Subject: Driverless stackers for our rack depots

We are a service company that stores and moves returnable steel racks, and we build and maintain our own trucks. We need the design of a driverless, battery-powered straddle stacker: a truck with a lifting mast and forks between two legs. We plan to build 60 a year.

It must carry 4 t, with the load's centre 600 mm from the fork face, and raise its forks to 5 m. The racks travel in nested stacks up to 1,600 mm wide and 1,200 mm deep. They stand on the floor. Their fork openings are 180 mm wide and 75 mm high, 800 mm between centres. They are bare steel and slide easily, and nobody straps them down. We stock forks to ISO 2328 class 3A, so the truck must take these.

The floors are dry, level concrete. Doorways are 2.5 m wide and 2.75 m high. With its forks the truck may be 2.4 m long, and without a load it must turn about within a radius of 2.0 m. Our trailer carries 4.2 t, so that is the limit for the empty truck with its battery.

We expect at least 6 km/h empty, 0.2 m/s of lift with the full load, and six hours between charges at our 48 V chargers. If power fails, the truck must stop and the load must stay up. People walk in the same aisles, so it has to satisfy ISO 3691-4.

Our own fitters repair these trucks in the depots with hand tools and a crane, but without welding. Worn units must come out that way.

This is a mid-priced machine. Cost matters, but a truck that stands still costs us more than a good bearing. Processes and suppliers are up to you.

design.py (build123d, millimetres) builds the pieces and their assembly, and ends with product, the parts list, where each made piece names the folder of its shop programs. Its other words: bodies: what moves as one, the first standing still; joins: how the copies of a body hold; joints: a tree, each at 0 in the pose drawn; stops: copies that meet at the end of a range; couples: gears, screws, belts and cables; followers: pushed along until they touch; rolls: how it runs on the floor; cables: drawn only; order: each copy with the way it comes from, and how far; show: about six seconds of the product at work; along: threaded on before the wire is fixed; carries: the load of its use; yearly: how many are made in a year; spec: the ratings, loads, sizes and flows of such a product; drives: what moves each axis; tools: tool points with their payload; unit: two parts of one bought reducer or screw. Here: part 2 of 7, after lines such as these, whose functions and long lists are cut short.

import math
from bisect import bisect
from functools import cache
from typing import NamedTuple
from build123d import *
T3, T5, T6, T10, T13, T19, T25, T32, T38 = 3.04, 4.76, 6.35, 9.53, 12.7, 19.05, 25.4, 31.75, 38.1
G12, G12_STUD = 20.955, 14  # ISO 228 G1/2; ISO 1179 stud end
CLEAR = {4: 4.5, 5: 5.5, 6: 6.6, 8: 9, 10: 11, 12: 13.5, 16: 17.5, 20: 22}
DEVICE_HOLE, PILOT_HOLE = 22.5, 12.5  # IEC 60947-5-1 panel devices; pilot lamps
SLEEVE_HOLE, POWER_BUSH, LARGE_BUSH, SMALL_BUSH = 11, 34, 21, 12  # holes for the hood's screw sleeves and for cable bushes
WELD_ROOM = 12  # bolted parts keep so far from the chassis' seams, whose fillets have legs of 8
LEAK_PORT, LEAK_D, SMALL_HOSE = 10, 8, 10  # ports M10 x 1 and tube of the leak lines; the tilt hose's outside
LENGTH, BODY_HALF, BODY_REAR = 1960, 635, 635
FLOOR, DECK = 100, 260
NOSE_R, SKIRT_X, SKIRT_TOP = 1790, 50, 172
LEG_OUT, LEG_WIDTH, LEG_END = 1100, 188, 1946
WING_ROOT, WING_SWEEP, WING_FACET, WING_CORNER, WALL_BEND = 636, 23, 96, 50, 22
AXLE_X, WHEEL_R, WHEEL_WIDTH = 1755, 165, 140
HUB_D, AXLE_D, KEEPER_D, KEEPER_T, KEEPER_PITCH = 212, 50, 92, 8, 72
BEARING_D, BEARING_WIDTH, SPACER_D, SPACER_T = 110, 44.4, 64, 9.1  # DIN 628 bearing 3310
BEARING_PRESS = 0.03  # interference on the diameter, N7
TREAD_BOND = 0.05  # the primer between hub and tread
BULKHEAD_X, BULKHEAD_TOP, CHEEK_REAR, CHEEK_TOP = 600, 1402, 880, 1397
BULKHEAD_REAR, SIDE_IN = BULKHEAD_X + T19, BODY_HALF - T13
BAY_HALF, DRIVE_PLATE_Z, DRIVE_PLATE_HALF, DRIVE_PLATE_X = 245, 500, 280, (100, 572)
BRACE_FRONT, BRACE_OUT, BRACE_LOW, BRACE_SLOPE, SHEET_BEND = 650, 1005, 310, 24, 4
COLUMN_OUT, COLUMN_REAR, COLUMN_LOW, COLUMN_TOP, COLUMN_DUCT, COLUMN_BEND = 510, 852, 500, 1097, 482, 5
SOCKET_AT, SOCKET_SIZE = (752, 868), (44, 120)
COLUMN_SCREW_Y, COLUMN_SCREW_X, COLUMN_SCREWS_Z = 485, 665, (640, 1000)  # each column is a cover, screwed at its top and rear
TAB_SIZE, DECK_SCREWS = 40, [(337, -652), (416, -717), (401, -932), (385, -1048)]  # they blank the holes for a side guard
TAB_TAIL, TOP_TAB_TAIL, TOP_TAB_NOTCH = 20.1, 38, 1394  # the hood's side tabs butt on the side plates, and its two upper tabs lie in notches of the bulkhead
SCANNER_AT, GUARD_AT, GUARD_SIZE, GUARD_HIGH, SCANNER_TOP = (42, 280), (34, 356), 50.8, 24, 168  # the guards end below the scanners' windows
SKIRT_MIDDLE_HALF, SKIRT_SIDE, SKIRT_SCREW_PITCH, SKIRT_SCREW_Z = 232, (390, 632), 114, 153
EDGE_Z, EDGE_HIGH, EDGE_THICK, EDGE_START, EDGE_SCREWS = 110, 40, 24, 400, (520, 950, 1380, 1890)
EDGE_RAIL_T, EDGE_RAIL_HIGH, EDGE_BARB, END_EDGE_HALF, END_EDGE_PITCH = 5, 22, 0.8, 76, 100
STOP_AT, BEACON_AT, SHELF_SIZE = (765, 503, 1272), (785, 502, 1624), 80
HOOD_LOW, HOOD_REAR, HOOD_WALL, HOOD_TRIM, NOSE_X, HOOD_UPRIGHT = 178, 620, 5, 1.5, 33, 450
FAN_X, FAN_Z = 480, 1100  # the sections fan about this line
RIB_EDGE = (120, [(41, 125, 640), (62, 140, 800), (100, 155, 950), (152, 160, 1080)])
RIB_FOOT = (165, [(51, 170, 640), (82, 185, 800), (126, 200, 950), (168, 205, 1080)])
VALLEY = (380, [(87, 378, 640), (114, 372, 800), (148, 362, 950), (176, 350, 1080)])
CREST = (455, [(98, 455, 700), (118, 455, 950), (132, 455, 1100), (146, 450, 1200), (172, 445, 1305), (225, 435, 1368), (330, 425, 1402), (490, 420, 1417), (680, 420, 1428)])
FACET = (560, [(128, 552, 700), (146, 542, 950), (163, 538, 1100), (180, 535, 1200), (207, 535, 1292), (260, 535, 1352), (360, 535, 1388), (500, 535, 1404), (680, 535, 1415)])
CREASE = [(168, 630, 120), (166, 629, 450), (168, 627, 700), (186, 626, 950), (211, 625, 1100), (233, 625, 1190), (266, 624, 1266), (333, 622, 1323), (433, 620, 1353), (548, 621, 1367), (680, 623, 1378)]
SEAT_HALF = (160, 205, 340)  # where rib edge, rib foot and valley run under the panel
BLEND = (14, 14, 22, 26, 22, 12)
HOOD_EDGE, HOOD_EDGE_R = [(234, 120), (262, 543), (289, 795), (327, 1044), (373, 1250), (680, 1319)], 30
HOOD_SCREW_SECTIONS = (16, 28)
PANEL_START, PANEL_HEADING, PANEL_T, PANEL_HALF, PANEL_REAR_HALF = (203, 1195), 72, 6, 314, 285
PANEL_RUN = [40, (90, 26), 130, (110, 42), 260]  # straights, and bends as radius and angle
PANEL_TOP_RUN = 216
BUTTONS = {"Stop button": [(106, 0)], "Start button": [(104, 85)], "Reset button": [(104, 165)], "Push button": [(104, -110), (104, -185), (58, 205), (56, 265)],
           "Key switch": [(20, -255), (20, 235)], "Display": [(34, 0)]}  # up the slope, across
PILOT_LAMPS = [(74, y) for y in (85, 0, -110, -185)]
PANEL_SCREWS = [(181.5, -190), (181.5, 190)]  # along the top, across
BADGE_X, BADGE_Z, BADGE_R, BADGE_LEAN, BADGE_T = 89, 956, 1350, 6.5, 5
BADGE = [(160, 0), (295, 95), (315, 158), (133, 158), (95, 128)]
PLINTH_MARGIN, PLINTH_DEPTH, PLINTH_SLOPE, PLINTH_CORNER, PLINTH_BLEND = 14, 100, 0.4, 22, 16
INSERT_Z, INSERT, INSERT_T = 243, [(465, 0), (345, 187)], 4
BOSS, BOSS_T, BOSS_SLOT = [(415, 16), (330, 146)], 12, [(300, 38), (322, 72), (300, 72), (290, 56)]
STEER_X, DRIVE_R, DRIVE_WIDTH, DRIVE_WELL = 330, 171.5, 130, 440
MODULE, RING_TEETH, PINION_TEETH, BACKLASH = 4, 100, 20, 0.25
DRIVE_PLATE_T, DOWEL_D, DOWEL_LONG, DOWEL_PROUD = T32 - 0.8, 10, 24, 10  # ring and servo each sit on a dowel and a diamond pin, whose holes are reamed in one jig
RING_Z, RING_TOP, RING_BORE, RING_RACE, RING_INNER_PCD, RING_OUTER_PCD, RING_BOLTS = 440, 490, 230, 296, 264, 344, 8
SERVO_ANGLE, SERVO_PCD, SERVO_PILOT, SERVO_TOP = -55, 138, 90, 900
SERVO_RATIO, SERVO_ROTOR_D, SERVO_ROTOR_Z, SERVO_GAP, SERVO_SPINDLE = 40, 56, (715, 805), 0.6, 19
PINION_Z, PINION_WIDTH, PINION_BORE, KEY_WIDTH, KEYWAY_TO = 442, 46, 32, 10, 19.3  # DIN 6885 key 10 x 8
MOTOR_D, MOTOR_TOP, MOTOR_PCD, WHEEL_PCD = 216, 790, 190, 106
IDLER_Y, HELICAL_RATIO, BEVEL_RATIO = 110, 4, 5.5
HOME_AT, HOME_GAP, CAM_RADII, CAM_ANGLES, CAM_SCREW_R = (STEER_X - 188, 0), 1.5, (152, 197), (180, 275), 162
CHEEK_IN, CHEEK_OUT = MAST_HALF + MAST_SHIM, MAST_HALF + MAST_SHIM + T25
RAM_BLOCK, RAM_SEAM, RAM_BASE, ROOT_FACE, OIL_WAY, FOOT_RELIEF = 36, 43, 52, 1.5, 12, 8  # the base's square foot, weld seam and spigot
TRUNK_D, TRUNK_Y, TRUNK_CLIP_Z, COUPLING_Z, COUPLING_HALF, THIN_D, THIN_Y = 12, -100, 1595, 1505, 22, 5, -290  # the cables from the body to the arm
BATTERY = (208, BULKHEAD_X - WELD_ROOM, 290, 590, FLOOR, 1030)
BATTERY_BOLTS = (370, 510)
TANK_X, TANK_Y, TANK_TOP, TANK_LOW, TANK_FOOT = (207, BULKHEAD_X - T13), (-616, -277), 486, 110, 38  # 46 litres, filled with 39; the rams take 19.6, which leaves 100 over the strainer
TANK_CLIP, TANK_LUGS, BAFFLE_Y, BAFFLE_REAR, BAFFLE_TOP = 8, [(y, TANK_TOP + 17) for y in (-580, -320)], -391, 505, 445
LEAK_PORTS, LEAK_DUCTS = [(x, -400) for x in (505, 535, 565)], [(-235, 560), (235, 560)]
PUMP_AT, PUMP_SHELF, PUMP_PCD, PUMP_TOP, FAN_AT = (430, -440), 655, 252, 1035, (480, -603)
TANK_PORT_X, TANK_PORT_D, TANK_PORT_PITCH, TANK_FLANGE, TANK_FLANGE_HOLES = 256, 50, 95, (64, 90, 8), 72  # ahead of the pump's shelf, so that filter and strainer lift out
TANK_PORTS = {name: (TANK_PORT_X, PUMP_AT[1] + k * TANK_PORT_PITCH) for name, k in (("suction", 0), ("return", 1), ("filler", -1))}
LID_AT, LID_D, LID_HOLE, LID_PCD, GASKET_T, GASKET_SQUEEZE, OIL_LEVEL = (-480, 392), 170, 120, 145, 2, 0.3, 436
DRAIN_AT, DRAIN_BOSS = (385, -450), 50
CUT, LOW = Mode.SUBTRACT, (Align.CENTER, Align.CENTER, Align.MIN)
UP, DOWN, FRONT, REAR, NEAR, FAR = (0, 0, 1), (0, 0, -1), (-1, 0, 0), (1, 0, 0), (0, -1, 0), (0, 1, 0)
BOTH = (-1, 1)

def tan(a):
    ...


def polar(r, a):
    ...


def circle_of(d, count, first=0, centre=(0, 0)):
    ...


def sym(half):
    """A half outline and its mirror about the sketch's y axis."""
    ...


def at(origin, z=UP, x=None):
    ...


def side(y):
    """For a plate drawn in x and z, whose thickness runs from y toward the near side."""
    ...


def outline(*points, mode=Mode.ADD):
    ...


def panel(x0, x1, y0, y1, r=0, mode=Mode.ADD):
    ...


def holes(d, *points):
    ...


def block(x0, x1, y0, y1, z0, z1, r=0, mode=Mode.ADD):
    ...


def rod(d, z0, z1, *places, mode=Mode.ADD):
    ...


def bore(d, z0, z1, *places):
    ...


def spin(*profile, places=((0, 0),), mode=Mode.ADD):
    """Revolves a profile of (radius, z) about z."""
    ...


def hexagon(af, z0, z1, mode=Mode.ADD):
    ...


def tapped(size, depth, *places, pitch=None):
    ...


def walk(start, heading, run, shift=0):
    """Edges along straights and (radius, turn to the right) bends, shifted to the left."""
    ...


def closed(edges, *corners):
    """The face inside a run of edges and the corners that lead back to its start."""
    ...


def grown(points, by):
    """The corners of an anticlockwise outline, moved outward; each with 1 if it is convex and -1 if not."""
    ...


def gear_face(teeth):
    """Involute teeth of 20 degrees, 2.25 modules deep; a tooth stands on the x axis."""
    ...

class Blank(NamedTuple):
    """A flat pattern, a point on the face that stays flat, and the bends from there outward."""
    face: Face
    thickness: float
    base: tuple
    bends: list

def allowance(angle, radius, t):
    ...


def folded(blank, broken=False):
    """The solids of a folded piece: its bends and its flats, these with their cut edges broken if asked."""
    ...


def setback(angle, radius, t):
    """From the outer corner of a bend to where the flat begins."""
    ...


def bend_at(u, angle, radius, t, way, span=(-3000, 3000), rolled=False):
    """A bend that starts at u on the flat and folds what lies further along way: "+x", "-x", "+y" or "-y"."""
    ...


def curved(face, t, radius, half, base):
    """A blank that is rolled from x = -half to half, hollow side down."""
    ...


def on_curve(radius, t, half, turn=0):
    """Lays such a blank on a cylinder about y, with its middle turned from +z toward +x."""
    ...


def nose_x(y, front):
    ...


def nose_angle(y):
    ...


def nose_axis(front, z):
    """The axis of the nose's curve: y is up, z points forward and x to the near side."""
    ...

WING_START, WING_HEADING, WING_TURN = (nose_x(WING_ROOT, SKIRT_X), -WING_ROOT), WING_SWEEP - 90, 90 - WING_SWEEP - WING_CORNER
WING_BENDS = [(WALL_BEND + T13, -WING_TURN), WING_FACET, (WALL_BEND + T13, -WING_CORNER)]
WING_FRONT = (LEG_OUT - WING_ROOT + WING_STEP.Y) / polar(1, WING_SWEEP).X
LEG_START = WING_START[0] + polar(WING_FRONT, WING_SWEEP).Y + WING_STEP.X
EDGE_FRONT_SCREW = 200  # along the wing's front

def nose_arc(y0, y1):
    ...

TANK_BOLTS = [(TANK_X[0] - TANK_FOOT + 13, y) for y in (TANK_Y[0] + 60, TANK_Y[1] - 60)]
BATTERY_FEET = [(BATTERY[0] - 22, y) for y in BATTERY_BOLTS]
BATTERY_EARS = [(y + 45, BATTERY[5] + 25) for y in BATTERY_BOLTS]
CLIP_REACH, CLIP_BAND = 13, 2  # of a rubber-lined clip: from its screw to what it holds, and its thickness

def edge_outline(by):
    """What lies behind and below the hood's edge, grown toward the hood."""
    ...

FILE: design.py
def column_blank(hand):
    """The cover beside the mast: its outer face in x and z, with a rear and a top flange. Only the near one has the charging socket, which is wired before the cover goes on."""
    back, width = setback(90, COLUMN_BEND, T5), allowance(90, COLUMN_BEND, T5)
    flange = lambda y: width + COLUMN_OUT - back - y
    x1, z1, edge = COLUMN_REAR - back, COLUMN_TOP - back, flange(CHEEK_OUT)
    with BuildSketch() as flat:
        outline((BULKHEAD_REAR, COLUMN_LOW), (x1 + edge, COLUMN_LOW), (x1 + edge, z1 - 1), (x1 - 1, z1 - 1), (x1 - 1, z1 + edge), (BULKHEAD_REAR + WELD_ROOM, z1 + edge), (BULKHEAD_REAR, z1 + edge - WELD_ROOM))
        holes(SMALL_BUSH, (STOP_AT[0], z1 + flange(COLUMN_DUCT)))  # for the stop button's lead
        holes(CLEAR[6], (COLUMN_SCREW_X, z1 + flange(COLUMN_SCREW_Y)), *[(x1 + flange(COLUMN_SCREW_Y), z) for z in COLUMN_SCREWS_Z])
        if hand < 0:
            with Locations(SOCKET_AT):
                RectangleRounded(*SOCKET_SIZE, 4, mode=CUT)
            holes(5, *SOCKET_SCREWS)
    return Blank(flat.face(), T5, (660, 600), [bend_at(x1, hand * 90, COLUMN_BEND, T5, "+x", (COLUMN_LOW, z1 - 1)), bend_at(z1, hand * 90, COLUMN_BEND, T5, "+y", (BULKHEAD_REAR, x1 - 1))])


def make_column_lug():
    """Welded to the cheek on its inner face and edges only, so that the column lies flat on it."""
    with BuildPart() as lug:
        with BuildSketch():
            outline((CHEEK_OUT - COLUMN_SCREW_Y, -15), (13, -15, 3), (13, 15, 3), (CHEEK_OUT - COLUMN_SCREW_Y, 15))
            holes(6, (0, 0))
        extrude(amount=T10)
    return lug.part


SOCKET_SCREWS = [(SOCKET_AT[0], SOCKET_AT[1] + s * (SOCKET_SIZE[1] / 2 + 11)) for s in BOTH]


def make_near_column():
    with BuildPart() as column:
        add(folded(column_blank(-1)))
    return column.part


def make_far_column():
    with BuildPart() as column:
        add(folded(column_blank(1)))
    return column.part


SKIRT_R, SKIRT_HIGH = NOSE_R - T6, SKIRT_TOP - FLOOR
SKIRT_SIDE_HALF = math.radians(nose_angle(SKIRT_SIDE[1]) - nose_angle(SKIRT_SIDE[0])) * NOSE_R / 2
SKIRT_SIDE_TURN = (nose_angle(SKIRT_SIDE[1]) + nose_angle(SKIRT_SIDE[0])) / 2
SKIRT_SEATS = [nose_axis(SKIRT_X, FLOOR) * on_curve(SKIRT_R, T6, SKIRT_SIDE_HALF - 10, -s * SKIRT_SIDE_TURN) for s in BOTH]


def on_skirt(u, z):
    """On a side skirt's outer face, u from its middle."""
    return on_curve(SKIRT_R, T6, SKIRT_SIDE_HALF - 10).inverse() * Rot(0, math.degrees(u / NOSE_R), 0) * Pos(0, z - FLOOR, NOSE_R)


SKIRT_SCREWS = [on_skirt(s * SKIRT_SCREW_PITCH / 2, SKIRT_SCREW_Z) for s in BOTH]  # they blank the holes for a toe guard


def skirt_blank(half, lamp=False):
    with BuildSketch() as flat:
        panel(-half, half, 0, SKIRT_HIGH)
        if lamp:
            holes(DEVICE_HOLE, (0, SKIRT_HIGH / 2))
    return curved(flat.face(), T6, SKIRT_R, half - 10, (-half + 5, SKIRT_HIGH / 2))


def make_middle_skirt():
    with BuildPart() as skirt:
        add(folded(skirt_blank(SKIRT_MIDDLE_HALF, True)))
    return skirt.part


def make_side_skirt():
    with BuildPart() as skirt:
        add(folded(skirt_blank(SKIRT_SIDE_HALF)))
        bore(8, -T6 - 1, 1, *SKIRT_SCREWS)
        bore(5, -T6 - 1, 1, on_skirt(0, EDGE_Z))
    return skirt.part


def make_scanner_guard():
    with BuildPart() as guard:
        with BuildSketch():
            RectangleRounded(GUARD_SIZE, GUARD_SIZE, 2 * T6)
            RectangleRounded(GUARD_SIZE - 2 * T6, GUARD_SIZE - 2 * T6, T6, mode=CUT)
        extrude(amount=GUARD_HIGH)
    return guard.part


def cover_tab(tail):
    """Placed for welding by a template of the cover that it holds."""
    with BuildPart() as tab:
        with BuildSketch():
            panel(-TAB_SIZE / 2, tail, -TAB_SIZE / 2, TAB_SIZE / 2, 2)
            holes(8, (0, 0))
        extrude(amount=T10)
    return tab.part


def make_tab():
    return cover_tab(TAB_TAIL)


def make_top_tab():
    return cover_tab(TOP_TAB_TAIL)


def make_stop_shelf():
    with BuildPart() as shelf:
        with BuildSketch():
            wall = CHEEK_OUT - STOP_AT[1]
            outline((-30, wall), (30, wall), (30, 28, 12), (-30, 28, 12))
            holes(DEVICE_HOLE, (0, 0))
        extrude(amount=T6)
    return shelf.part


# ---------------------------------------------------------------- brace covers: x along the truck, y up the slope from the outer corner
BRACE_RUN = (BRACE_OUT - COLUMN_OUT - 3) / polar(1, BRACE_SLOPE).X
BRACE_REAR, BRACE_SCREW_X, BRACE_SCREW_Z = CHEEK_REAR - 1, 770, DECK + TAB_SIZE / 2
BRACE_SCREW_RUN = (BRACE_OUT - COLUMN_OUT) / polar(1, BRACE_SLOPE).X - (T3 + T10) * tan(BRACE_SLOPE) - TAB_SIZE / 2


def brace_blank(hand):
    fold, front = 90 - BRACE_SLOPE, BRACE_FRONT + setback(90, SHEET_BEND, T3)
    low = setback(fold, SHEET_BEND, T3)
    wall_x = lambda drop: front - allowance(90, SHEET_BEND, T3) - drop + setback(90, SHEET_BEND, T3)
    toe_y = lambda drop: low - allowance(fold, SHEET_BEND, T3) - drop + low
    rise, drop = polar(1, BRACE_SLOPE), BRACE_LOW - DECK - 1
    foot = lambda y: (wall_x(drop * rise.X + y * rise.Y), y * rise.X - drop * rise.Y)  # on the front wall's lower edge, y from the outer face
    with BuildSketch() as flat:
        corners = [(BRACE_REAR, toe_y(drop)), (BRACE_REAR, BRACE_RUN), (front - 7, BRACE_RUN), foot(BRACE_RUN * rise.X), foot(T3 + 1), (wall_x(9), low + 1), (front + 1, low + 1), (front + 1, toe_y(drop))]
        outline(*[(x, -hand * y) for x, y in corners])
        holes(CLEAR[8], (BRACE_SCREW_X, -hand * toe_y(BRACE_LOW - BRACE_SCREW_Z)), (BRACE_SCREW_X, -hand * BRACE_SCREW_RUN))
    return Blank(flat.face(), T3, (800, -hand * 200), [bend_at(front, -90, SHEET_BEND, T3, "-x", tuple(sorted((-hand * (low + 1), -hand * BRACE_RUN)))),
                                                       bend_at(-hand * low, -fold, SHEET_BEND, T3, "-y" if hand < 0 else "+y", (front + 1, BRACE_REAR))])


def brace_top(hand):
    """The outer face of a brace cover's slope."""
    return Pos(0, hand * BRACE_OUT, BRACE_LOW) * Rot(-hand * BRACE_SLOPE, 0, 0)


def make_near_brace_cover():
    with BuildPart() as cover:
        add(folded(brace_blank(-1)))
    return cover.part


def make_far_brace_cover():
    with BuildPart() as cover:
        add(folded(brace_blank(1)))
    return cover.part


# ---------------------------------------------------------------- load wheels, along z from the inner side
def make_hub():
    """Blasted and primed for the tread, which is cast on: nothing presses on the hub from outside, so its seats keep their size."""
    r, seat = HUB_D / 2, (BEARING_D - BEARING_PRESS) / 2
    with BuildPart() as hub:
        spin((seat + 1, 0), (r - 1.5, 0), (r, 1.5), (r, WHEEL_WIDTH - 1.5), (r - 1.5, WHEEL_WIDTH), (seat + 1, WHEEL_WIDTH), (seat, WHEEL_WIDTH - 1),
             (seat, WHEEL_WIDTH - BEARING_WIDTH), (seat - 5, WHEEL_WIDTH - BEARING_WIDTH), (seat - 5, BEARING_WIDTH), (seat, BEARING_WIDTH), (seat, 1))
    return hub.part


def sleeve(length):
    bore_r, r = AXLE_D / 2 + 0.1, SPACER_D / 2
    spin((bore_r + 0.5, 0), (r - 1, 0), (r, 1), (r, length - 1), (r - 1, length), (bore_r + 0.5, length), (bore_r, length - 0.5), (bore_r, 0.5))


def make_spacer():
    with BuildPart() as spacer:
        sleeve(SPACER_T)
    return spacer.part


def make_spacer_tube():
    with BuildPart() as spacer:
        sleeve(WHEEL_WIDTH - 2 * BEARING_WIDTH)
    return spacer.part


def make_axle():
    r = AXLE_D / 2 - 0.01
    with BuildPart() as axle:
        spin((0, -KEEPER_T), (KEEPER_D / 2 - 1, -KEEPER_T), (KEEPER_D / 2, 1 - KEEPER_T), (KEEPER_D / 2, 0), (r, 0), (r, LEG_WIDTH - 1), (r - 1, LEG_WIDTH), (0, LEG_WIDTH))
        bore(CLEAR[8], -KEEPER_T, 0, *[(s * KEEPER_PITCH / 2, 0) for s in BOTH])
        tapped(8, 15, at((0, 0, LEG_WIDTH)))  # for drawing the axle in; a screw plugs it
    return axle.part


def make_load_tyre():
    r = HUB_D / 2 + TREAD_BOND
    with BuildPart() as tyre:
        spin((r, 0), (WHEEL_R, 8, 8), (WHEEL_R, WHEEL_WIDTH - 8, 8), (r, WHEEL_WIDTH))
    return tyre.part


def race(gap):
    """The line between the two rings of a bearing 3310, from z = 0 up."""
    return [(38 + gap, 0), (38 + gap, 10 - gap), (43 + gap, 10 - gap), (43 + gap, BEARING_WIDTH - 10 + gap), (38 + gap, BEARING_WIDTH - 10 + gap), (38 + gap, BEARING_WIDTH)]


def make_inner_ring():
    with BuildPart() as ring:
        spin((AXLE_D / 2, 1), (AXLE_D / 2 + 1, 0), *race(0), (AXLE_D / 2 + 1, BEARING_WIDTH), (AXLE_D / 2, BEARING_WIDTH - 1))
    return ring.part


def make_outer_ring():
    with BuildPart() as ring:
        spin((BEARING_D / 2, 1), (BEARING_D / 2 - 1, 0), *race(0.05), (BEARING_D / 2 - 1, BEARING_WIDTH), (BEARING_D / 2, BEARING_WIDTH - 1))
    return ring.part


# ---------------------------------------------------------------- safety edges, about their middle plane: a screwed rail, and the unpierced rubber clipped over it
EDGE_PLACES = [at(Vector(SKIRT_X + NOSE_R, 0) + polar(NOSE_R, 180 + SKIRT_SIDE_TURN), polar(1, 180 + SKIRT_SIDE_TURN)),
               at(Vector(WING_START) + polar(EDGE_FRONT_SCREW, WING_HEADING), polar(1, WING_HEADING - 90)), *[at((x, -LEG_OUT, 0), NEAR) for x in EDGE_SCREWS]]
END_EDGE_PLACES = [at((0, s * END_EDGE_PITCH / 2, 0), REAR) for s in BOTH]
EDGE_PLANE = Plane((nose_x(EDGE_START, SKIRT_X), -EDGE_START), x_dir=polar(1, 180 + nose_angle(EDGE_START)), z_dir=polar(1, 270 + nose_angle(EDGE_START)))


def edge_path(to_x):
    turn = nose_angle(WING_ROOT) - nose_angle(EDGE_START)
    ease = 30  # the strip bridges the kink between nose and wing
    arc = nose_arc(-EDGE_START, -WING_ROOT).trim(0, 1 - ease / (NOSE_R * math.radians(turn)))
    wing = walk(Vector(WING_START) + polar(ease, WING_HEADING), WING_HEADING, [WING_FRONT - ease, *WING_BENDS, to_x - LEG_START])
    return Wire([arc, Edge.make_spline([arc @ 1, Vector(WING_START), wing[0] @ 0], tangents=[arc % 1, wing[0] % 0]), *wing])


def rail_section(mode=Mode.ADD):
    half = EDGE_RAIL_HIGH / 2
    outline((0, EDGE_BARB - half), (EDGE_RAIL_T, -half), (EDGE_RAIL_T, half), (0, half - EDGE_BARB), mode=mode)


def edge_section():
    outline((0, -EDGE_HIGH / 2), (EDGE_THICK, -EDGE_HIGH / 2, 15), (EDGE_THICK, EDGE_HIGH / 2, 15), (0, EDGE_HIGH / 2))
    rail_section(CUT)
    panel(0, EDGE_RAIL_T + 3.5, -5.5, 5.5, mode=CUT)  # room for the screws' heads


def make_safety_edge():
    path = edge_path(LENGTH)
    with BuildPart() as edge:
        with BuildSketch(EDGE_PLANE):
            edge_section()
        sweep(path=path, transition=Transition.RIGHT)
    return edge.part


def make_edge_rail():
    path = edge_path(LEG_END)
    with BuildPart() as rail:
        with BuildSketch(EDGE_PLANE):
            rail_section()
        sweep(path=path, transition=Transition.RIGHT)
        bore(CLEAR[5], -1, EDGE_RAIL_T + 1, *EDGE_PLACES)
    return rail.part


def make_end_edge():
    with BuildPart() as edge:
        with BuildSketch(Plane.XZ):
            edge_section()
        extrude(amount=END_EDGE_HALF, both=True)
    return edge.part


def make_end_rail():
    with BuildPart() as rail:
        with BuildSketch(Plane.XZ):
            rail_section()
        extrude(amount=END_EDGE_HALF, both=True)
        bore(CLEAR[5], 0, EDGE_RAIL_T, *END_EDGE_PLACES)
    return rail.part


# ================================================================ hood and trim
def flow(start, points):
    """Points along one of the hood's lines: upright on the nose's curve at first, then through its rows."""
    if start is None:
        return Edge.make_spline([Vector(p) for p in points]).positions([k / 200 for k in range(201)])
    foot, rows = Vector(nose_x(start, NOSE_X), start, HOOD_UPRIGHT), [Vector(p) for p in points]
    line = Edge.make_spline([foot, *rows], tangents=[Vector(UP), (rows[-1] - rows[-2]).normalized()])
    return [foot - Vector(0, 0, HOOD_UPRIGHT), *line.positions([k / 200 for k in range(201)])]


@cache
def wall_lines():
    """The crease and the edge, between which the hood's side wall runs."""
    rim = FilletPolyline([(x, BODY_HALF + HOOD_TRIM, z) for x, z in HOOD_EDGE], radius=HOOD_EDGE_R).wire()
    return [flow(None, CREASE), rim.positions([k / 300 for k in range(301)])]


def hood_lines():
    seat = [Plane.XZ.from_local_coords(e @ (k / 40)) for e in walk(PANEL_START, PANEL_HEADING, PANEL_RUN) for k in range(1, 41)]
    floor = [flow(start, [*rows, (PANEL_START[0], y, PANEL_START[1])]) + [p + (0, y, 0) for p in seat] for (start, rows), y in zip((RIB_EDGE, RIB_FOOT, VALLEY), SEAT_HALF)]
    return [*floor, flow(*CREST), flow(*FACET), *wall_lines()]


def hood_planes():
    """Level sections up the front, a fan round the shoulder, upright ones along the top."""
    front = [((FAN_X, 0, z), 0) for z in range(140, FAN_Z, 40)]
    fan = [((FAN_X, 0, FAN_Z), a) for a in range(0, 90, 5)]
    top = [((x, 0, FAN_Z), 90) for x in range(FAN_X, HOOD_REAR + 40, 34)]
    return [Plane(origin, x_dir=FAR, z_dir=(polar(1, a).Y, 0, polar(1, a).X)) for origin, a in front + fan + top]


def crossing(line, plane):
    """Where a line passes through a section, and its direction there."""
    k = bisect(line, 0, key=lambda p: (p - plane.origin).dot(plane.z_dir))
    a, b = (plane.to_local_coords(p) for p in line[k - 1:k + 1])
    return a + (b - a) * (a.Z / (a.Z - b.Z)), b - a


@cache
def hood_sections():
    lines = hood_lines()
    return [(plane, [crossing(line, plane) for line in lines]) for plane in hood_planes()]


def hood_section(plane, marks, inset):
    """Bowed spans between the lines, blended at each crease, inset by a wall's thickness."""
    points = [Vector(p.X, p.Y) for p, _ in marks]
    points, runs = [Vector(-points[0].X, points[0].Y), *points], [marks[0][1], *(run for _, run in marks)]
    bow = 2 * (points[1].Y - points[3].Y) / (points[3].X ** 2 - points[1].X ** 2) if plane.origin.Z > 1050 else 1 / NOSE_R
    nodes = []
    for k, (a, b) in enumerate(zip(points, points[1:])):
        length, along = (b - a).length, (b - a).normalized()
        out, curve = Vector(-along.Y, along.X), bow if k < 3 else 1 / NOSE_R if k < 6 else 0
        for s, run in ((BLEND[k - 1] if k else length / 2, runs[k]), (length - BLEND[k] if k < 6 else length + 20 + inset, runs[k + 1])):
            way = (along + out * curve * (length / 2 - s)).normalized()
            normal = Vector(-way.Y, way.X)
            nodes.append((a + along * s + out * curve * s * (length - s) / 2 - normal * inset * math.hypot(1, normal.dot(run) / run.Z), way))
    flip = lambda v: Vector(-v.X, v.Y)
    nodes = [(flip(p), -flip(w)) for p, w in nodes[:0:-1]] + nodes[1:]
    edges = [Edge.make_bezier(p, p + u * (q - p).length / 3, q - w * (q - p).length / 3, q) for (p, u), (q, w) in zip(nodes, nodes[1:])]
    return plane * Wire([*edges, Edge.make_line(nodes[-1][0], nodes[0][0])])


BADGE_PLANE = Plane((BADGE_X, 0, BADGE_Z), x_dir=NEAR, z_dir=(-polar(1, BADGE_LEAN).X, 0, polar(1, BADGE_LEAN).Y))


@cache
def hood_body(inset):
    """The hood as a solid, with the plinth of its badge."""
    wall = inset * math.hypot(1, PLINTH_SLOPE)
    with BuildPart() as plinth:
        for depth in (-5, PLINTH_DEPTH):
            with BuildSketch(BADGE_PLANE.offset(-depth)):
                spread = depth * PLINTH_SLOPE - wall
                outline(*[(u, v, PLINTH_CORNER + (spread if convex > 0 else wall)) for u, v, convex in grown(sym(BADGE), PLINTH_MARGIN + spread)])
        loft(ruled=True)
        with Locations(BADGE_PLANE.offset(-BADGE_R)):
            Cylinder(BADGE_R - inset, 600, rotation=(90, 0, 0), mode=Mode.INTERSECT)
        fillet(plinth.faces().sort_by(SortBy.AREA)[-2:].sort_by(Axis.X)[0].edges(), PLINTH_BLEND - inset)
    skin = Solid.make_loft([hood_section(*section, inset) for section in hood_sections()])
    body = skin.fuse(plinth.part)
    return body.fillet(PLINTH_BLEND + inset, new_edges(skin, plinth.part, combined=body))


def hood_bed(half):
    """What the hood's edge lies on: the side plates, and the base of its forming tool."""
    return Solid.extrude(side(half) * edge_outline(0), (0, -2 * half, 0))


def wall_screw(section):
    """A screw in the hood's far side wall, half a tab from the side plate; x runs toward that plate."""
    plane = hood_planes()[section]
    (crease, _), (edge, run) = (crossing(line, plane) for line in wall_lines())
    crease, edge, tip = (plane.from_local_coords(p) for p in (crease, edge, edge + run))
    normal = (edge - crease).cross(tip - edge).normalized()
    normal *= math.copysign(1, normal.Y)
    back = (tip - edge).cross(normal).normalized()
    back *= math.copysign(1, back.X)
    return edge - back * (TAB_SIZE / 2 - 0.6), normal, back


WALL_SCREWS = [at(*((v.X, hand * v.Y, v.Z) for v in screw)) for screw in map(wall_screw, HOOD_SCREW_SECTIONS) for hand in BOTH]
SEAT = walk(PANEL_START, PANEL_HEADING, PANEL_RUN)
PANEL_GAP = 0.15
SLOPE, TOP = (at(((e @ 0).X, 0, (e @ 0).Y), (-(e % 0).Y, 0, (e % 0).X), ((e % 0).X, 0, (e % 0).Y)) * Pos(0, 0, PANEL_GAP + PANEL_T) for e in (SEAT[2], SEAT[4]))  # the panel's two faces
PANEL_STACK = PANEL_T + PANEL_GAP + HOOD_WALL
DEVICES = [SLOPE * Pos(*p) for places in BUTTONS.values() for p in places]
TOP_SCREWS = [TOP * Pos(*p) for p in PANEL_SCREWS]
HOOD_HOLES = [*[(DEVICE_HOLE, p) for p in DEVICES], *[(PILOT_HOLE, SLOPE * Pos(*p)) for p in PILOT_LAMPS], *[(SLEEVE_HOLE, p) for p in (*TOP_SCREWS, *WALL_SCREWS)]]


def make_hood():
    outer, inner = hood_body(0), hood_body(HOOD_WALL)
    with BuildPart() as hood:
        add(outer)
        add(inner, mode=CUT)
        add(hood_bed(BODY_HALF + 40), mode=CUT)
        block(0, HOOD_REAR, -BODY_HALF, BODY_HALF, HOOD_LOW, 1500, mode=Mode.INTERSECT)  # trimmed flush with the side plates
        for d in (DEVICE_HOLE, PILOT_HOLE, SLEEVE_HOLE):
            bore(d, -PANEL_STACK - 3, 1, *[place for size, place in HOOD_HOLES if size == d])
    return hood.part


def panel_blank():
    toe, (r1, a1), slope, (r2, a2), _ = PANEL_RUN
    top = slope + allowance(a2, r2, PANEL_T)
    low = -allowance(a1, r1, PANEL_T) - toe + 3
    with BuildSketch() as flat:
        half = [(low, PANEL_HALF, 30), (top + 10, PANEL_REAR_HALF), (top + PANEL_TOP_RUN, PANEL_REAR_HALF, 8)]
        outline(*[(u, -v, *r) for u, v, *r in half], *half[::-1])
        holes(DEVICE_HOLE, *[p for places in BUTTONS.values() for p in places])
        holes(PILOT_HOLE, *PILOT_LAMPS)
        holes(SLEEVE_HOLE, *[(top + u, v) for u, v in PANEL_SCREWS])
    return Blank(flat.face(), PANEL_T, (60, 140), [bend_at(0, -a1, r1, PANEL_T, "-x", (-330, 330), True), bend_at(slope, -a2, r2, PANEL_T, "+x", (-330, 330), True)])


def make_control_panel():
    with BuildPart() as plate:
        add(folded(panel_blank()))
    return plate.part


TRIM_GAP = 0.2  # the adhesive
BADGE_HALF, INSERT_HALF, BOSS_HALF = BADGE[2][0] - 14, INSERT[0][0] - 22, BOSS[0][0] - 22
BADGE_SEAT, INSERT_SEAT = BADGE_R + TRIM_GAP, NOSE_R + TRIM_GAP
BOSS_SEAT = INSERT_SEAT + INSERT_T + TRIM_GAP


def badge_blank():
    with BuildSketch() as flat:
        outline(*[(u, v, 5) for u, v in sym(BADGE)])
    return curved(flat.face(), BADGE_T, BADGE_SEAT, BADGE_HALF, (-BADGE_HALF - 3, BADGE[2][1] - 10))


def make_badge():
    with BuildPart() as badge:
        add(folded(badge_blank()))
    return badge.part

def insert_blank():
    with BuildSketch() as flat:
        outline(*[(u, v, 5) for u, v in sym(INSERT)])
    return curved(flat.face(), INSERT_T, INSERT_SEAT, INSERT_HALF, (-INSERT_HALF - 4, 8))


def make_insert():
    with BuildPart() as insert:
        add(folded(insert_blank()))
    return insert.part


def boss_blank():
    with BuildSketch() as flat:
        outline(*[(u, v, 6) for u, v in sym(BOSS)])
        outline(*sym(BOSS_SLOT), mode=CUT)
    return curved(flat.face(), BOSS_T, BOSS_SEAT, BOSS_HALF, (-BOSS_HALF - 4, BOSS[0][1] + 8))


def make_insert_boss():
    with BuildPart() as boss:
        add(folded(boss_blank()))
    return boss.part


# ---------------------------------------------------------------- panel devices: the panel's face is z = 0
DEVICE_THREAD, DEVICE_DEEP = 22, 48  # long necks, for panels up to 12 thick


def device_body():
    spin((0, -DEVICE_DEEP), (9.5, -DEVICE_DEEP), (9.5, -DEVICE_THREAD), (11, -DEVICE_THREAD), (11, 0), (0, 0))


def make_push_button():
    with BuildPart() as button:
        device_body()
        spin((0, 0), (15, 0), (15, 6), (13, 9), (11, 9), (11, 13, 2), (0, 13))
    return button.part


def make_stop_button():
    with BuildPart() as button:
        device_body()
        spin((0, 0), (15, 0), (15, 10), (10, 10), (10, 17), (20, 17), (20, 29, 6), (0, 31))
    return button.part


def make_side_stop():
    with BuildPart() as button:
        device_body()
        spin((0, 0), (20, 0), (26, 8), (26, 66, 6), (0, 68))
    return button.part


def make_key_switch():
    with BuildPart() as switch:
        device_body()
        spin((0, 0), (15, 0), (15, 7), (11, 11), (0, 11))
        block(-10, 10, -2, 2, 11, 28, 1.5)
    return switch.part


def make_display():
    with BuildPart() as display:
        device_body()
        block(-27, 27, -100, 100, 0, 9, 5)
        block(-20, 20, -88, 88, 8, 9, mode=CUT)
    return display.part


def make_pilot_lamp():
    with BuildPart() as lamp:
        spin((0, -30), (5, -30), (5, -DEVICE_THREAD), (6, -DEVICE_THREAD), (6, 0), (9, 0), (9, 6, 3), (0, 7))
    return lamp.part


def make_device_nut():
    with BuildPart() as nut:
        hexagon(27, 0, 6)
        bore(22, 0, 6)
    return nut.part


SHORT_SLEEVE, LONG_SLEEVE, SLEEVE_PROUD = HOOD_WALL + 0.3, PANEL_STACK + 0.1, 0.2


def make_screw_sleeve(length):
    """Takes a screw's preload off the plastic."""
    with BuildPart() as tube:
        rod(SLEEVE_HOLE - 1, -length, SLEEVE_PROUD)
        bore(8.2, -length, SLEEVE_PROUD)
    return tube.part


def make_cable_bush(d, length):
    """Its flange lies on z = 0."""
    r = d / 2
    with BuildPart() as bush:
        spin((r - 2, -length), (r - 0.5, -length), (r + 0.2, 1 - length), (r + 0.2, 0), (r + 2.5, 0), (r + 2.5, 2, 1), (r - 2, 2, 1))
    return bush.part


def make_clip(d):
    """DIN 3016, rubber lined. Its screw stands on the origin, and its loop lies along y."""
    x = -d / 2 - CLIP_REACH
    loop = at((x, 0, d / 2 + CLIP_BAND), FAR)
    with BuildPart() as clip:
        block(x, 9, -7.5, 7.5, 0, CLIP_BAND)
        rod(d + 2 * CLIP_BAND, -7.5, 7.5, loop)
        bore(d, -7.5, 7.5, loop)
        bore(CLEAR[6], 0, CLIP_BAND)
    return clip.part


def make_cable_coupling():
    r = TRUNK_D / 2
    with BuildPart() as coupling:
        spin((0, -COUPLING_HALF), (r + 2, -COUPLING_HALF), (10, -10), (12, -10), (12, 10), (10, 10), (r + 2, COUPLING_HALF), (0, COUPLING_HALF))
    return coupling.part


# ================================================================ drive unit, about the steering axis
AXLE = at((0, 0, DRIVE_R), FAR)  # z runs along the drive axle toward the gearbox
FLANGE_Z = RING_Z - 20
FLANGE_SCREWS, MOTOR_SCREWS, WHEEL_BOLTS = circle_of(RING_OUTER_PCD, RING_BOLTS, 22.5), circle_of(MOTOR_PCD, 4, 45), circle_of(WHEEL_PCD, 5)
GEARS_Z, MOTOR_SHAFT, MOTOR_FOOT, COUNTERBORE = (372, 408), 28, 15, 13
BRAKE_TOP, ENCODER_PLUGS = MOTOR_TOP + 60, [(16, 0), (-16, 0)]


def make_gearbox_case():
    with BuildPart() as case:
        with BuildSketch(Plane.XZ.offset(-74)):
            with Locations((0, DRIVE_R)):
                Circle(112)
            outline((-111, DRIVE_R), (111, DRIVE_R), (85, 360), (-85, 360))
        extrude(amount=-98)
        with BuildSketch(Plane.XY.offset(352)):
            Circle(135)
            with Locations((0, IDLER_Y)):
                Circle(99)
        extrude(amount=FLANGE_Z - 352)
        rod(372, FLANGE_Z, RING_Z)
        bore(12, FLANGE_Z, RING_Z, *FLANGE_SCREWS)
        bore(8, RING_Z - 20, RING_Z, *MOTOR_SCREWS)
        bore(44.1, GEARS_Z[0] - 0.1, RING_Z)
        bore(176.2, GEARS_Z[0] - 0.1, GEARS_Z[1] + 0.1, (0, IDLER_Y))
        bore(34.1, DRIVE_R + 50, FLANGE_Z, (0, IDLER_Y))
        bore(70.1, 70, 162, AXLE)
        bore(180, 126, 148.1, AXLE)
    return case.part


def make_gearbox_input():
    with BuildPart() as pinion:
        rod(44, GEARS_Z[0], RING_Z - 0.1)
        bore(MOTOR_SHAFT, 385, RING_Z)
        block(0, 17, -4, 4, 385, RING_Z, mode=CUT)
    return pinion.part


def make_gearbox_idler():
    with BuildPart() as idler:
        spin((0, DRIVE_R + 55), (12, DRIVE_R + 55), (17, DRIVE_R + 88), (17, GEARS_Z[0]), (87.5, GEARS_Z[0]), (87.5, GEARS_Z[1]), (17, GEARS_Z[1]), (17, FLANGE_Z - 1), (0, FLANGE_Z - 1))
    return idler.part


def make_gearbox_output():
    with BuildPart() as shaft:
        spin((0, 33), (39, 33), (40, 34), (40, 50), (66, 50), (66, 73.9), (35, 73.9), (35, 127.5), (88, 127.5), (88, 148), (35, 148), (35, 161), (0, 161))
        bore(12, 50, 73.9, *WHEEL_BOLTS)
    return shaft.part


def make_drive_rim():
    half = DRIVE_WIDTH / 2
    with BuildPart() as rim:
        spin((40.05, 32), (112, 32), (122, -half), (135, -half), (135, half), (122, half), (116, 50), (41, 50), (40.05, 49))
        bore(CLEAR[12], 32, 50, *WHEEL_BOLTS)
    return rim.part


def make_drive_tyre():
    half = DRIVE_WIDTH / 2
    with BuildPart() as tyre:
        spin((135, -half), (DRIVE_R, 5 - half, 8), (DRIVE_R, half - 5, 8), (135, half))
    return tyre.part


def ball_track(gap):
    r = RING_RACE / 2 + gap
    return [(r, 461 - gap), (r + 6, 461 - gap), (r + 6, 477 + gap), (r, 477 + gap)]


def make_slewing_inner():
    with BuildPart() as ring:
        spin((RING_BORE / 2, RING_Z + 8), (RING_RACE / 2, RING_Z + 8), *ball_track(0), (RING_RACE / 2, DRIVE_PLATE_Z - 0.5), (RING_RACE / 2 - 0.5, DRIVE_PLATE_Z), (RING_BORE / 2, DRIVE_PLATE_Z))
        bore(12, DRIVE_PLATE_Z - 28, DRIVE_PLATE_Z, *circle_of(RING_INNER_PCD, RING_BOLTS, 22.5))
        bore(DOWEL_D, DRIVE_PLATE_Z - DOWEL_PROUD - 4, DRIVE_PLATE_Z, *circle_of(RING_INNER_PCD, 2))
    return ring.part


CAM_SCREWS = [tuple(polar(CAM_SCREW_R, a))[:2] for a in (CAM_ANGLES[0] + 8, CAM_ANGLES[1] - 8)]


def make_home_cam():
    """Lies under the home switch on one side of straight ahead only; its edge is the steering's zero."""
    (inner, outer), (first, last) = CAM_RADII, CAM_ANGLES
    arc = lambda r, a, b: Edge.make_three_point_arc(polar(r, a), polar(r, (a + b) / 2), polar(r, b))
    with BuildPart() as cam:
        with BuildSketch():
            add(closed([arc(outer, first, last), Edge.make_line(polar(outer, last), polar(inner, last)), arc(inner, last, first)]))
            holes(CLEAR[5], *CAM_SCREWS)
        extrude(amount=T5)
    return cam.part


def make_slewing_gear():
    with BuildPart() as ring:
        with BuildSketch(Plane.XY.offset(RING_Z)):
            add(Rot(0, 0, SERVO_ANGLE + 180 / RING_TEETH) * gear_face(RING_TEETH))
        extrude(amount=RING_TOP - RING_Z)
        spin((0, RING_Z), (RING_RACE / 2 + 0.1, RING_Z), *ball_track(0.1), (RING_RACE / 2 + 0.1, RING_TOP), (0, RING_TOP), mode=CUT)
        bore(CLEAR[12], RING_Z, RING_TOP, *FLANGE_SCREWS)
        bore(20, RING_TOP - COUNTERBORE, RING_TOP, *FLANGE_SCREWS)
        bore(5, RING_TOP - 10, RING_TOP, *CAM_SCREWS)
    return ring.part


MOTOR_STUDS = [tuple(polar(90, a))[:2] for a in (-18, 0, 18)]


def make_traction_stator():
    with BuildPart() as motor:
        spin((17.55, RING_Z), (MOTOR_D / 2, RING_Z), (MOTOR_D / 2, MOTOR_TOP, 8), (17.55, MOTOR_TOP), (17.55, 740), (66, 740), (66, 500), (17.55, 500))
        for a in range(45, 360, 90):
            with Locations(Rot(0, 0, a)):
                block(MOTOR_PCD / 2 - 12, MOTOR_D, -12, 12, RING_Z + MOTOR_FOOT, MOTOR_TOP, 6, mode=CUT)
        bore(CLEAR[8], RING_Z, RING_Z + MOTOR_FOOT, *MOTOR_SCREWS)
        rod(20, MOTOR_TOP, MOTOR_TOP + 24, *MOTOR_STUDS)
    return motor.part


def make_traction_rotor():
    with BuildPart() as rotor:
        spin((0, 388), (13, 388), (14, 389), (14, RING_Z), (17.5, RING_Z), (17.5, 500.1), (30, 500.1), (30, 530), (65.3, 530), (65.3, 710), (30, 710), (30, 739.9), (17.5, 739.9),
             (17.5, MOTOR_TOP), (12.5, MOTOR_TOP), (12.5, BRAKE_TOP), (6, BRAKE_TOP), (6, BRAKE_TOP + 25), (0, BRAKE_TOP + 25))
        block(0, 16.9, -4, 4, 392, RING_Z - 4)  # DIN 6885 key 8 x 7
    return rotor.part


def make_brake_body():
    with BuildPart() as brake:
        spin((14, MOTOR_TOP), (72, MOTOR_TOP), (72, BRAKE_TOP, 4), (14, BRAKE_TOP), (14, MOTOR_TOP + 20.3), (61, MOTOR_TOP + 20.3), (61, MOTOR_TOP + 7.7), (14, MOTOR_TOP + 7.7))
        rod(12, BRAKE_TOP, BRAKE_TOP + 14, (50, 20))
    return brake.part


def make_brake_disc():
    with BuildPart() as disc:
        spin((12.5, MOTOR_TOP + 8), (60, MOTOR_TOP + 8), (60, MOTOR_TOP + 20), (12.5, MOTOR_TOP + 20))
    return disc.part


def make_motor_encoder():
    with BuildPart() as encoder:
        rod(58, BRAKE_TOP, BRAKE_TOP + 36)
        bore(12.2, BRAKE_TOP, BRAKE_TOP + 27)
        rod(12, BRAKE_TOP + 36, BRAKE_TOP + 48, *ENCODER_PLUGS)
    return encoder.part


SERVO_Z, SPINDLE_Z = DRIVE_PLATE_Z + DRIVE_PLATE_T, (580, SERVO_TOP - 30)
SERVO_STUDS, SERVO_PLUGS = [(14, y) for y in (23, 0, -23)], {"encoder": (-14, -24), "brake": (-14, 24), "angle": (-32, 0)}


def make_steering_servo():
    with BuildPart() as servo:
        spin((17.55, SERVO_Z - 19), (SERVO_PILOT / 2 - 1, SERVO_Z - 19), (SERVO_PILOT / 2, SERVO_Z - 18), (SERVO_PILOT / 2, SERVO_Z), (80, SERVO_Z), (80, SERVO_Z + 12), (58, SERVO_Z + 12),
             (58, 680), (55, 680), (55, SERVO_TOP - 50), (46, SERVO_TOP - 50), (46, SERVO_TOP, 5), (0, SERVO_TOP), (0, 580.1), (40.1, 580.1), (40.1, 549.9), (17.55, 549.9))
        bore(SERVO_SPINDLE + 0.1, *SPINDLE_Z)
        bore(SERVO_ROTOR_D + 2 * SERVO_GAP, SERVO_ROTOR_Z[0] - 0.1, SERVO_ROTOR_Z[1] + 0.1)
        bore(CLEAR[8], SERVO_Z, SERVO_Z + 12, *circle_of(SERVO_PCD, 4, 45))
        bore(DOWEL_D, SERVO_Z, SERVO_Z + 12, *circle_of(SERVO_PCD, 2))
        rod(16, SERVO_TOP, SERVO_TOP + 16, *SERVO_STUDS)
        rod(14, SERVO_TOP, SERVO_TOP + 16, *SERVO_PLUGS.values())
    return servo.part


def make_servo_rotor():
    """Its spindle runs from the reducer's sun up through brake and encoder."""
    with BuildPart() as rotor:
        rod(SERVO_SPINDLE, SPINDLE_Z[0] + 0.5, SPINDLE_Z[1] - 0.5)
        rod(SERVO_ROTOR_D, *SERVO_ROTOR_Z)
    return rotor.part


def make_servo_shaft():
    r, shoulder = PINION_BORE / 2 - 0.005, PINION_Z + PINION_WIDTH
    with BuildPart() as shaft:
        spin((0, PINION_Z + 1), (r - 1, PINION_Z + 1), (r, PINION_Z + 2), (r, shoulder), (17.5, shoulder), (17.5, 550), (40, 550), (40, 580), (0, 580))
        block(0, KEYWAY_TO - 0.3, 0.01 - KEY_WIDTH / 2, KEY_WIDTH / 2 - 0.01, PINION_Z + 5, shoulder - 3)
        bore(12, PINION_Z + 1, PINION_Z + 29)
    return shaft.part


def pinion_blank():
    r, tip = PINION_BORE / 2, MODULE * (PINION_TEETH / 2 + 1)
    return [(r + 0.5, 0), (tip, 0), (tip, PINION_WIDTH), (r + 0.5, PINION_WIDTH), (r, PINION_WIDTH - 0.5), (r, 0.5)]


def make_steering_pinion():
    with BuildPart() as pinion:
        with BuildSketch():
            add(gear_face(PINION_TEETH))
        extrude(amount=PINION_WIDTH)
        r = PINION_BORE / 2
        spin((0, 0), (r + 0.5, 0), (r, 0.5), (r, PINION_WIDTH - 0.5), (r + 0.5, PINION_WIDTH), (0, PINION_WIDTH), mode=CUT)
        block(0, KEYWAY_TO, -KEY_WIDTH / 2, KEY_WIDTH / 2, 0, PINION_WIDTH, mode=CUT)
    return pinion.part


PROXIMITY_LENGTH = 55


def make_proximity_switch():
    """M12 x 1; its sensing face is z = 0."""
    with BuildPart() as switch:
        spin((0, 0), (5.2, 0), (5.2, 3), (6, 3), (6, PROXIMITY_LENGTH - 12), (7, PROXIMITY_LENGTH - 12), (7, PROXIMITY_LENGTH), (0, PROXIMITY_LENGTH))
    return switch.part


def make_thin_nut():
    with BuildPart() as nut:
        hexagon(17, 0, 4)
        bore(12, 0, 4)
    return nut.part


# ================================================================ supply and hydraulics
BATTERY_POSTS = {"plus": (415, 345), "minus": (370, 345), "bus": (325, 345), "charge plus": (280, 345), "charge minus": (240, 345)}


def make_battery():
    x0, x1, y0, y1, z0, z1 = BATTERY
    with BuildPart() as battery:
        block(x0, x1, y0, y1, z0, z1 - 20, 10)
        block(x0 - 3, BULKHEAD_X, y0 - 2, y1 + 2, z1 - 20, z1, 10)
        block(x0 - 44, x0 + 10, BATTERY_BOLTS[0] - 25, BATTERY_BOLTS[1] + 25, z0, z0 + 8, 6)
        bore(CLEAR[12], z0, z0 + 8, *BATTERY_FEET)
        for y, z in BATTERY_EARS:
            block(BULKHEAD_X - 8, BULKHEAD_X, y - 16, y + 16, z1, z + 18)
            bore(CLEAR[12], 0, 8, at((BULKHEAD_X, y, z), FRONT))
        rod(28, z1, z1 + 22, *BATTERY_POSTS.values())
    return battery.part


def tank_cover_blank():
    """Top, front wall and foot in one; the top's underside is z = 0. The foot is cut back to clear the chassis' seams."""
    back, width = setback(90, SHEET_BEND, T3), allowance(90, SHEET_BEND, T3)
    (y0, y1), front = TANK_Y, TANK_X[0] + back
    drop = lambda z: width + TANK_TOP - back - z
    heel = front - drop(FLOOR + back)
    toe = heel - width - TANK_FOOT + SHEET_BEND
    with BuildSketch() as flat:
        panel(front - drop(TANK_LOW), TANK_X[1], y0, y1)
        panel(toe, front, y0 + TANK_CLIP, y1 - TANK_CLIP)
        holes(CLEAR[8], *[(toe + 13, y) for _, y in TANK_BOLTS])
        holes(TANK_PORT_D, *TANK_PORTS.values())
        holes(LEAK_PORT + 2, *LEAK_PORTS)
        holes(LID_HOLE, (front - drop(LID_AT[1]), LID_AT[0]))
    return Blank(flat.face(), T3, (sum(TANK_X) / 2, y0 + 20), [bend_at(front, -90, SHEET_BEND, T3, "-x", TANK_Y), bend_at(heel, 90, SHEET_BEND, T3, "-x", (y0 + TANK_CLIP, y1 - TANK_CLIP))])


def make_tank_cover():
    with BuildPart() as cover:
        add(folded(tank_cover_blank()))
    return cover.part


def tank_shell_blank():
    """Floor and rear wall in one."""
    back = setback(90, SHEET_BEND, T3)
    heel = TANK_X[1] - back
    with BuildSketch() as flat:
        panel(TANK_X[0] + T3, heel + allowance(90, SHEET_BEND, T3) + TANK_TOP - T3 - TANK_LOW - back, *TANK_Y)
        holes(30, DRAIN_AT)
    return Blank(flat.face(), T3, (TANK_X[0] + 40, sum(TANK_Y) / 2), [bend_at(heel, 90, SHEET_BEND, T3, "+x", TANK_Y)])


def make_tank_shell():
    with BuildPart() as shell:
        add(folded(tank_shell_blank()))
    return shell.part


def make_tank_side():
    front, rear, low, top, r = TANK_X[0] + T3, TANK_X[1] - T3, TANK_LOW + T3, TANK_TOP - T3, SHEET_BEND + 0.2
    with BuildPart() as plate:
        with BuildSketch():
            outline((front, low), (rear, low, r), (rear, top), (front, top, r))
        extrude(amount=T3)
    return plate.part


def make_baffle():
    """Between return and suction: the oil goes round its rear end, and gives up its air on the way."""
    with BuildPart() as plate:
        with BuildSketch():
            outline((TANK_X[0] + T3, TANK_LOW + T3), (BAFFLE_REAR, TANK_LOW + T3), (BAFFLE_REAR, BAFFLE_TOP, 20), (TANK_X[0] + T3, BAFFLE_TOP))
        extrude(amount=T3)
    return plate.part


def make_tank_lug():
    """Carries the tank's rear, and holds it off the bulkhead's seam."""
    with BuildPart() as lug:
        with BuildSketch():
            panel(-16, 16, -65, 16, 4)
            holes(CLEAR[8], (0, 0))
        extrude(amount=T13)
    return lug.part


def make_leak_boss():
    (x0, y), _, (x1, _) = LEAK_PORTS
    with BuildPart() as boss:
        with BuildSketch():
            panel(x0 - 14, x1 + 14, y - 15, y + 15, 6)
            holes(LEAK_PORT, *LEAK_PORTS)
        extrude(amount=T10)
    return boss.part


PUMP_Z, PORT_Z = PUMP_SHELF + T19, TANK_TOP + T10
PUMP_LOW, PUMP_PORT_Z, PUMP_HALF, RETURN_Z, TANK_TAIL = 535, 590, 45, 555, 32
SUCTION_BORE, SUCTION_D, SUCTION_BEND, SPIGOT, BEAD, CLAMP_AT, CLAMP_WIDE = 32, 42, 48, 38, 1, 10, 12  # beaded hose tails to DIN 71550
PUMP_STUDS = [(-45, y) for y in (-80, 0, 80)]
TANK_FLANGE_SCREWS = [(x, y + s * TANK_FLANGE_HOLES / 2) for x, y in TANK_PORTS.values() for s in BOTH]
LID_SCREWS = circle_of(LID_PCD, 6)


def make_tank_boss():
    half = TANK_PORT_PITCH + TANK_FLANGE[1] / 2 + 5
    with BuildPart() as boss:
        with BuildSketch():
            panel(TANK_PORT_X - 35, TANK_PORT_X + 40, PUMP_AT[1] - half, PUMP_AT[1] + half, 10)
            holes(TANK_PORT_D, *TANK_PORTS.values())
            holes(6, *TANK_FLANGE_SCREWS)
        extrude(amount=T10)
    return boss.part


def tank_flange():
    """With a captive O-ring in its underside."""
    wide, long, thick = TANK_FLANGE
    block(-wide / 2, wide / 2, -long / 2, long / 2, 0, thick, 24)
    bore(CLEAR[6], 0, thick, *[(0, s * TANK_FLANGE_HOLES / 2) for s in BOTH])


def spigot(place):
    """A beaded tail for the suction hose, from its shoulder."""
    r = SUCTION_BORE / 2
    spin((0, 0), (r, 0), (r, SPIGOT - 9), (r + BEAD, SPIGOT - 7), (r + BEAD, SPIGOT - 4), (r - 0.5, SPIGOT), (0, SPIGOT), places=[place])
    bore(SUCTION_BORE - 4, 0, SPIGOT, place)


def make_suction_pipe():
    low = TANK_LOW + 10 - PORT_Z
    with BuildPart() as pipe:
        tank_flange()
        spin((0, low), (24, low), (24, low + 55), (19, low + 55), (19, 0), (0, 0))
        spigot(Pos(0, 0, TANK_FLANGE[2]))
        bore(34, low, 0)
        bore(SUCTION_BORE - 4, 0, TANK_FLANGE[2])
    return pipe.part


def make_suction_hose():
    """A moulded elbow: it is pushed on the pump's tail, then bent down over the tank's."""
    low = PORT_Z + TANK_FLANGE[2] + 1
    with BuildPart() as hose:
        with BuildLine():
            FilletPolyline((0, 0, low), (0, 0, PUMP_PORT_Z), (PUMP_AT[0] - PUMP_HALF - 1 - TANK_PORT_X, 0, PUMP_PORT_Z), radius=SUCTION_BEND)
        with BuildSketch(Plane.XY.offset(low)):
            Circle(SUCTION_D / 2)
            holes(SUCTION_BORE, (0, 0))
        sweep()
    return hose.part


def make_hose_clamp():
    """DIN 3017, drawn tight; its worm's housing lies toward +x."""
    r = SUCTION_D / 2 - 0.4
    with BuildPart() as clamp:
        rod(2 * r + 1.6, 0, CLAMP_WIDE)
        block(r, r + 11, -9, 9, 0, CLAMP_WIDE, 2)
        rod(7, 9, 17, at((r + 6, 0, CLAMP_WIDE / 2), NEAR))
        bore(2 * r, 0, CLAMP_WIDE)
    return clamp.part


def make_return_filter():
    low, tail = TANK_LOW + 50 - PORT_Z, at((0, 0, RETURN_Z - PORT_Z), REAR)
    top = tail.position.Z + 14
    with BuildPart() as pot:
        tank_flange()
        spin((0, low), (14, low), (14, -220), (24, -220), (24, 0), (27, 0), (27, 42, 6), (13, 42), (13, top, 2), (0, top))
        rod(22, 0, TANK_TAIL, tail)
        bore(16, low, top - 5)
        bore(OIL_WAY, 0, TANK_TAIL, tail)
    return pot.part


def make_filler():
    with BuildPart() as cap:
        tank_flange()
        spin((0, -50), (24, -50), (24, 18), (27, 18), (27, 55, 6), (0, 55))
        bore(44, -50, 48)
    return cap.part


def lid_ring(t, screw_hole):
    with BuildPart() as ring:
        with BuildSketch():
            Circle(LID_D / 2)
            holes(LID_HOLE, (0, 0))
            holes(screw_hole, *LID_SCREWS)
        extrude(amount=t)
    return ring.part


def make_lid_ring():
    return lid_ring(T10, 6)


def make_lid_gasket():
    return lid_ring(GASKET_T, CLEAR[6])


def make_cleaning_lid():
    with BuildPart() as lid:
        with BuildSketch():
            Circle(LID_D / 2)
            holes(CLEAR[6], *LID_SCREWS)
            holes(G12, (0, OIL_LEVEL - LID_AT[1]))
        extrude(amount=T10)
    return lid.part


def make_sight_glass():
    with BuildPart() as glass:
        pipe_stud()
        bore(18, 7, 9)
        bore(14, -G12_STUD, 4)
    return glass.part


def make_drain_boss():
    with BuildPart() as boss:
        with BuildSketch():
            Circle(DRAIN_BOSS / 2)
            holes(G12, (0, 0))
        extrude(amount=T10)
    return boss.part


def make_drain_plug():
    with BuildPart() as plug:
        pipe_stud()
    return plug.part
